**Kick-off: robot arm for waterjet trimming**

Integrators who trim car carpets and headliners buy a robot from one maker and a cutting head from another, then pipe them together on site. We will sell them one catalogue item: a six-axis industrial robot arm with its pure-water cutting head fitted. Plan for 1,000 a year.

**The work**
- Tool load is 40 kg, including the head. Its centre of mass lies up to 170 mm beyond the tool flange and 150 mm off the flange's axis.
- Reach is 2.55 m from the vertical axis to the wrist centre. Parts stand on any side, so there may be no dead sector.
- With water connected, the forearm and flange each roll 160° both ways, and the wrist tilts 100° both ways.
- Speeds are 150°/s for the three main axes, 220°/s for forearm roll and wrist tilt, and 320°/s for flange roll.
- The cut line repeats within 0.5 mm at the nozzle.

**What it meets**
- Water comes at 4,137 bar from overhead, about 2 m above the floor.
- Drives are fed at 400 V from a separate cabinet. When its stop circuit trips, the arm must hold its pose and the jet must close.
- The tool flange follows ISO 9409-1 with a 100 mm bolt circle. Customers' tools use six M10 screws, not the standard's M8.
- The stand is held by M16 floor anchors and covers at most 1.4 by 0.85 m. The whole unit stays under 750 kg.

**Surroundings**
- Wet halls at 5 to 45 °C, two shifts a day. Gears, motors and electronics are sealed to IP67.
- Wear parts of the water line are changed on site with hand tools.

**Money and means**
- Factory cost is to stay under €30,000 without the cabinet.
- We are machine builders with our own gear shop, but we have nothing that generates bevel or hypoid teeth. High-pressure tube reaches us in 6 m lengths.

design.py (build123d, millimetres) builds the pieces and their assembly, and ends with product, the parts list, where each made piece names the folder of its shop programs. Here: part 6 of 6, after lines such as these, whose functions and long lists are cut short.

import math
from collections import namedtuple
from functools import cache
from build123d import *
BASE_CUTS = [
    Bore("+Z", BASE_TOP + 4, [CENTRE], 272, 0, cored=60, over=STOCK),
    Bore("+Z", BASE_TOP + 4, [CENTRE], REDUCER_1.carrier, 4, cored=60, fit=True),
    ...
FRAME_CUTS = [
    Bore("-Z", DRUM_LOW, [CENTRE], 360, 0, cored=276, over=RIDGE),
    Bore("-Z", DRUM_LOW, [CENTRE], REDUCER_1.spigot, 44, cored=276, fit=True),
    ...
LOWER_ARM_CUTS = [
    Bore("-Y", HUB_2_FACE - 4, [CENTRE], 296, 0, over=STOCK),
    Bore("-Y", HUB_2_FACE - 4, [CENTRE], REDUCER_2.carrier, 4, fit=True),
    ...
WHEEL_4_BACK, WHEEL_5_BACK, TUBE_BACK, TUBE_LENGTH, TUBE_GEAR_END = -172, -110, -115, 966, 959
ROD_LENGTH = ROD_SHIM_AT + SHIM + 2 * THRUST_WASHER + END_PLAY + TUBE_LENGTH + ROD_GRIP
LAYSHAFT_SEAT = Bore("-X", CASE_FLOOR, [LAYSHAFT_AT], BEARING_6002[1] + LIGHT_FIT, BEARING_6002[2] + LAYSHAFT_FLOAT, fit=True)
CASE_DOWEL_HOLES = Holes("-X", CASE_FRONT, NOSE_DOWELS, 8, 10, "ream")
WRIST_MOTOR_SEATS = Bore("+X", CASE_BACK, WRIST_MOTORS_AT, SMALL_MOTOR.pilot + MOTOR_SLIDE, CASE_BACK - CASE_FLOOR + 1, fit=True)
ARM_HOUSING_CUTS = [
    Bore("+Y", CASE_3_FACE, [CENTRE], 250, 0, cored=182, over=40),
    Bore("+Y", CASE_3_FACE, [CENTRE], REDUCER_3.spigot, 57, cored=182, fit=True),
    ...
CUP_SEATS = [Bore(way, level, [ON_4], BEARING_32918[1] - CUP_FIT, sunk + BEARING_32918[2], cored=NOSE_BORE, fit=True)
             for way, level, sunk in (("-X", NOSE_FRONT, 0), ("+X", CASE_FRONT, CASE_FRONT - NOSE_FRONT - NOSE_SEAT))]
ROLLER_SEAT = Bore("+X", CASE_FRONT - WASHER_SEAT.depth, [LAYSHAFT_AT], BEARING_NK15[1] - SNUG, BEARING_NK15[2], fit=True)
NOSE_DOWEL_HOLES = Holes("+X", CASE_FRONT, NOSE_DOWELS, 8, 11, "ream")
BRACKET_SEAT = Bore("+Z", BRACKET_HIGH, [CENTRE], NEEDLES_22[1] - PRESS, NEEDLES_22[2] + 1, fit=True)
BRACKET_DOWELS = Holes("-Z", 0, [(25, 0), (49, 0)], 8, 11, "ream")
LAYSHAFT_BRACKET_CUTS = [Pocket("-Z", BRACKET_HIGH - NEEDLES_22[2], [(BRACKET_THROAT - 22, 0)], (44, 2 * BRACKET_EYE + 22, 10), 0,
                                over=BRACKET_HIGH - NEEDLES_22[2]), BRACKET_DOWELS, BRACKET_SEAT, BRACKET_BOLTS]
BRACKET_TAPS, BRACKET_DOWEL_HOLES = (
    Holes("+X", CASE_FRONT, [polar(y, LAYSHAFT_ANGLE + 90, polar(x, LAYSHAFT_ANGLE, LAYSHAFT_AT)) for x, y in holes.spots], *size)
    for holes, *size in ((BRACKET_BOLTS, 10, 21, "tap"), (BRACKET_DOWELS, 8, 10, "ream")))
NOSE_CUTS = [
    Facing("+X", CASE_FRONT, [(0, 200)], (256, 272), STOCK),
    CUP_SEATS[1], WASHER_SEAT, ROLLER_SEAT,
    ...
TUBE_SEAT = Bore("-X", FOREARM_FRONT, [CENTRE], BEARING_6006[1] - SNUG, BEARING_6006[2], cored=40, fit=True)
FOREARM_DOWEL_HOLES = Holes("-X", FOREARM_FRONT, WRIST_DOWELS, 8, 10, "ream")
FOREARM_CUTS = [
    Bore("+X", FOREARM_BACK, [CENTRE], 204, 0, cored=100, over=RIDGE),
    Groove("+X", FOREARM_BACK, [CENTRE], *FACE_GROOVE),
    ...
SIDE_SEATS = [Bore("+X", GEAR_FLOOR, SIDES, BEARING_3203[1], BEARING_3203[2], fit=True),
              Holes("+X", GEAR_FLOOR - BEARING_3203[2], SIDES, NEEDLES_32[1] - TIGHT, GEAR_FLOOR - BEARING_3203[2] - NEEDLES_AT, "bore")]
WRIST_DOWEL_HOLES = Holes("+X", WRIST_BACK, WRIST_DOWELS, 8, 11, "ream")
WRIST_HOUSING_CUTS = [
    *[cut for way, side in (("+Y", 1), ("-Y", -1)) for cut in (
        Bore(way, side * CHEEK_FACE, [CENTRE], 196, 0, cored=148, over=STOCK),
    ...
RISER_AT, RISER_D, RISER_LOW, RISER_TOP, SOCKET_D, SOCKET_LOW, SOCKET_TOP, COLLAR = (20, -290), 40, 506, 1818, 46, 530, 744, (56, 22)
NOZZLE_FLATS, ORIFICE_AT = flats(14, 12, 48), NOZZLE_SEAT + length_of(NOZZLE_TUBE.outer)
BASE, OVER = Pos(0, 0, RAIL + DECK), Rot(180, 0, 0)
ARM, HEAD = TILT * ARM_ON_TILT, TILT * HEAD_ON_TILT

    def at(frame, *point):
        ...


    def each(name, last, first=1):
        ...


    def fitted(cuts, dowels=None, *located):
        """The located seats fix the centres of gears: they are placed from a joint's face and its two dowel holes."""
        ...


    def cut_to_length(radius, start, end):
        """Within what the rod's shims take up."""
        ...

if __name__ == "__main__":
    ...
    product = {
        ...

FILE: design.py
        "tolerances": {"Base": fitted(BASE_CUTS), "Frame": fitted(FRAME_CUTS), "Lower arm": fitted(LOWER_ARM_CUTS),
                       "Arm housing": fitted(ARM_HOUSING_CUTS, CASE_DOWEL_HOLES, LAYSHAFT_SEAT, WRIST_MOTOR_SEATS),
                       "Gear case nose": fitted(NOSE_CUTS, NOSE_DOWEL_HOLES, *CUP_SEATS, ROLLER_SEAT, BRACKET_DOWEL_HOLES),
                       "Layshaft bracket": fitted(LAYSHAFT_BRACKET_CUTS, BRACKET_DOWELS, BRACKET_SEAT),
                       "Forearm": fitted(FOREARM_CUTS, FOREARM_DOWEL_HOLES, TUBE_SEAT),
                       "Wrist housing": fitted(WRIST_HOUSING_CUTS, WRIST_DOWEL_HOLES, *SIDE_SEATS),
                       "Drive tube": cut_to_length(13, 0, TUBE_LENGTH), "Drive rod": cut_to_length(6, 0, ROD_LENGTH),
                       "together": [["Arm housing", "Gear case nose"], ["Gear case nose", "Layshaft bracket"], ["Tubular shaft", "Forearm"],
                                    ["Forearm", "Wrist housing"], ["Tool flange", "Bevel gear"]]},
        "stands": False,
        "mounted": each("Long rail", 2) + each("Anchor sleeve", 4),
        # The bare arm's 450 kg, with an estimate of 200 kg for the waterjet dress and the platform
        # IP67 is that of the gear rooms, motors and boards' room; the skirt, lower arm and covers only keep off splashes
        "spec": {"grams": 650000, "volts": 400, "ip": 67, "celsius": [5, 45], "mates": [["Tool flange-1", "PCD 100"]],
                 "flows": [{"of": "water", "bar": 4137, "in": at(BASE, *RISER_AT, RISER_TOP + 66), "out": at(HEAD, 0, 0, ORIFICE_AT + 18),
                            "open": {"valve": 2}, "shut": {"valve": 0}, "bore": 0.3}]},
    }
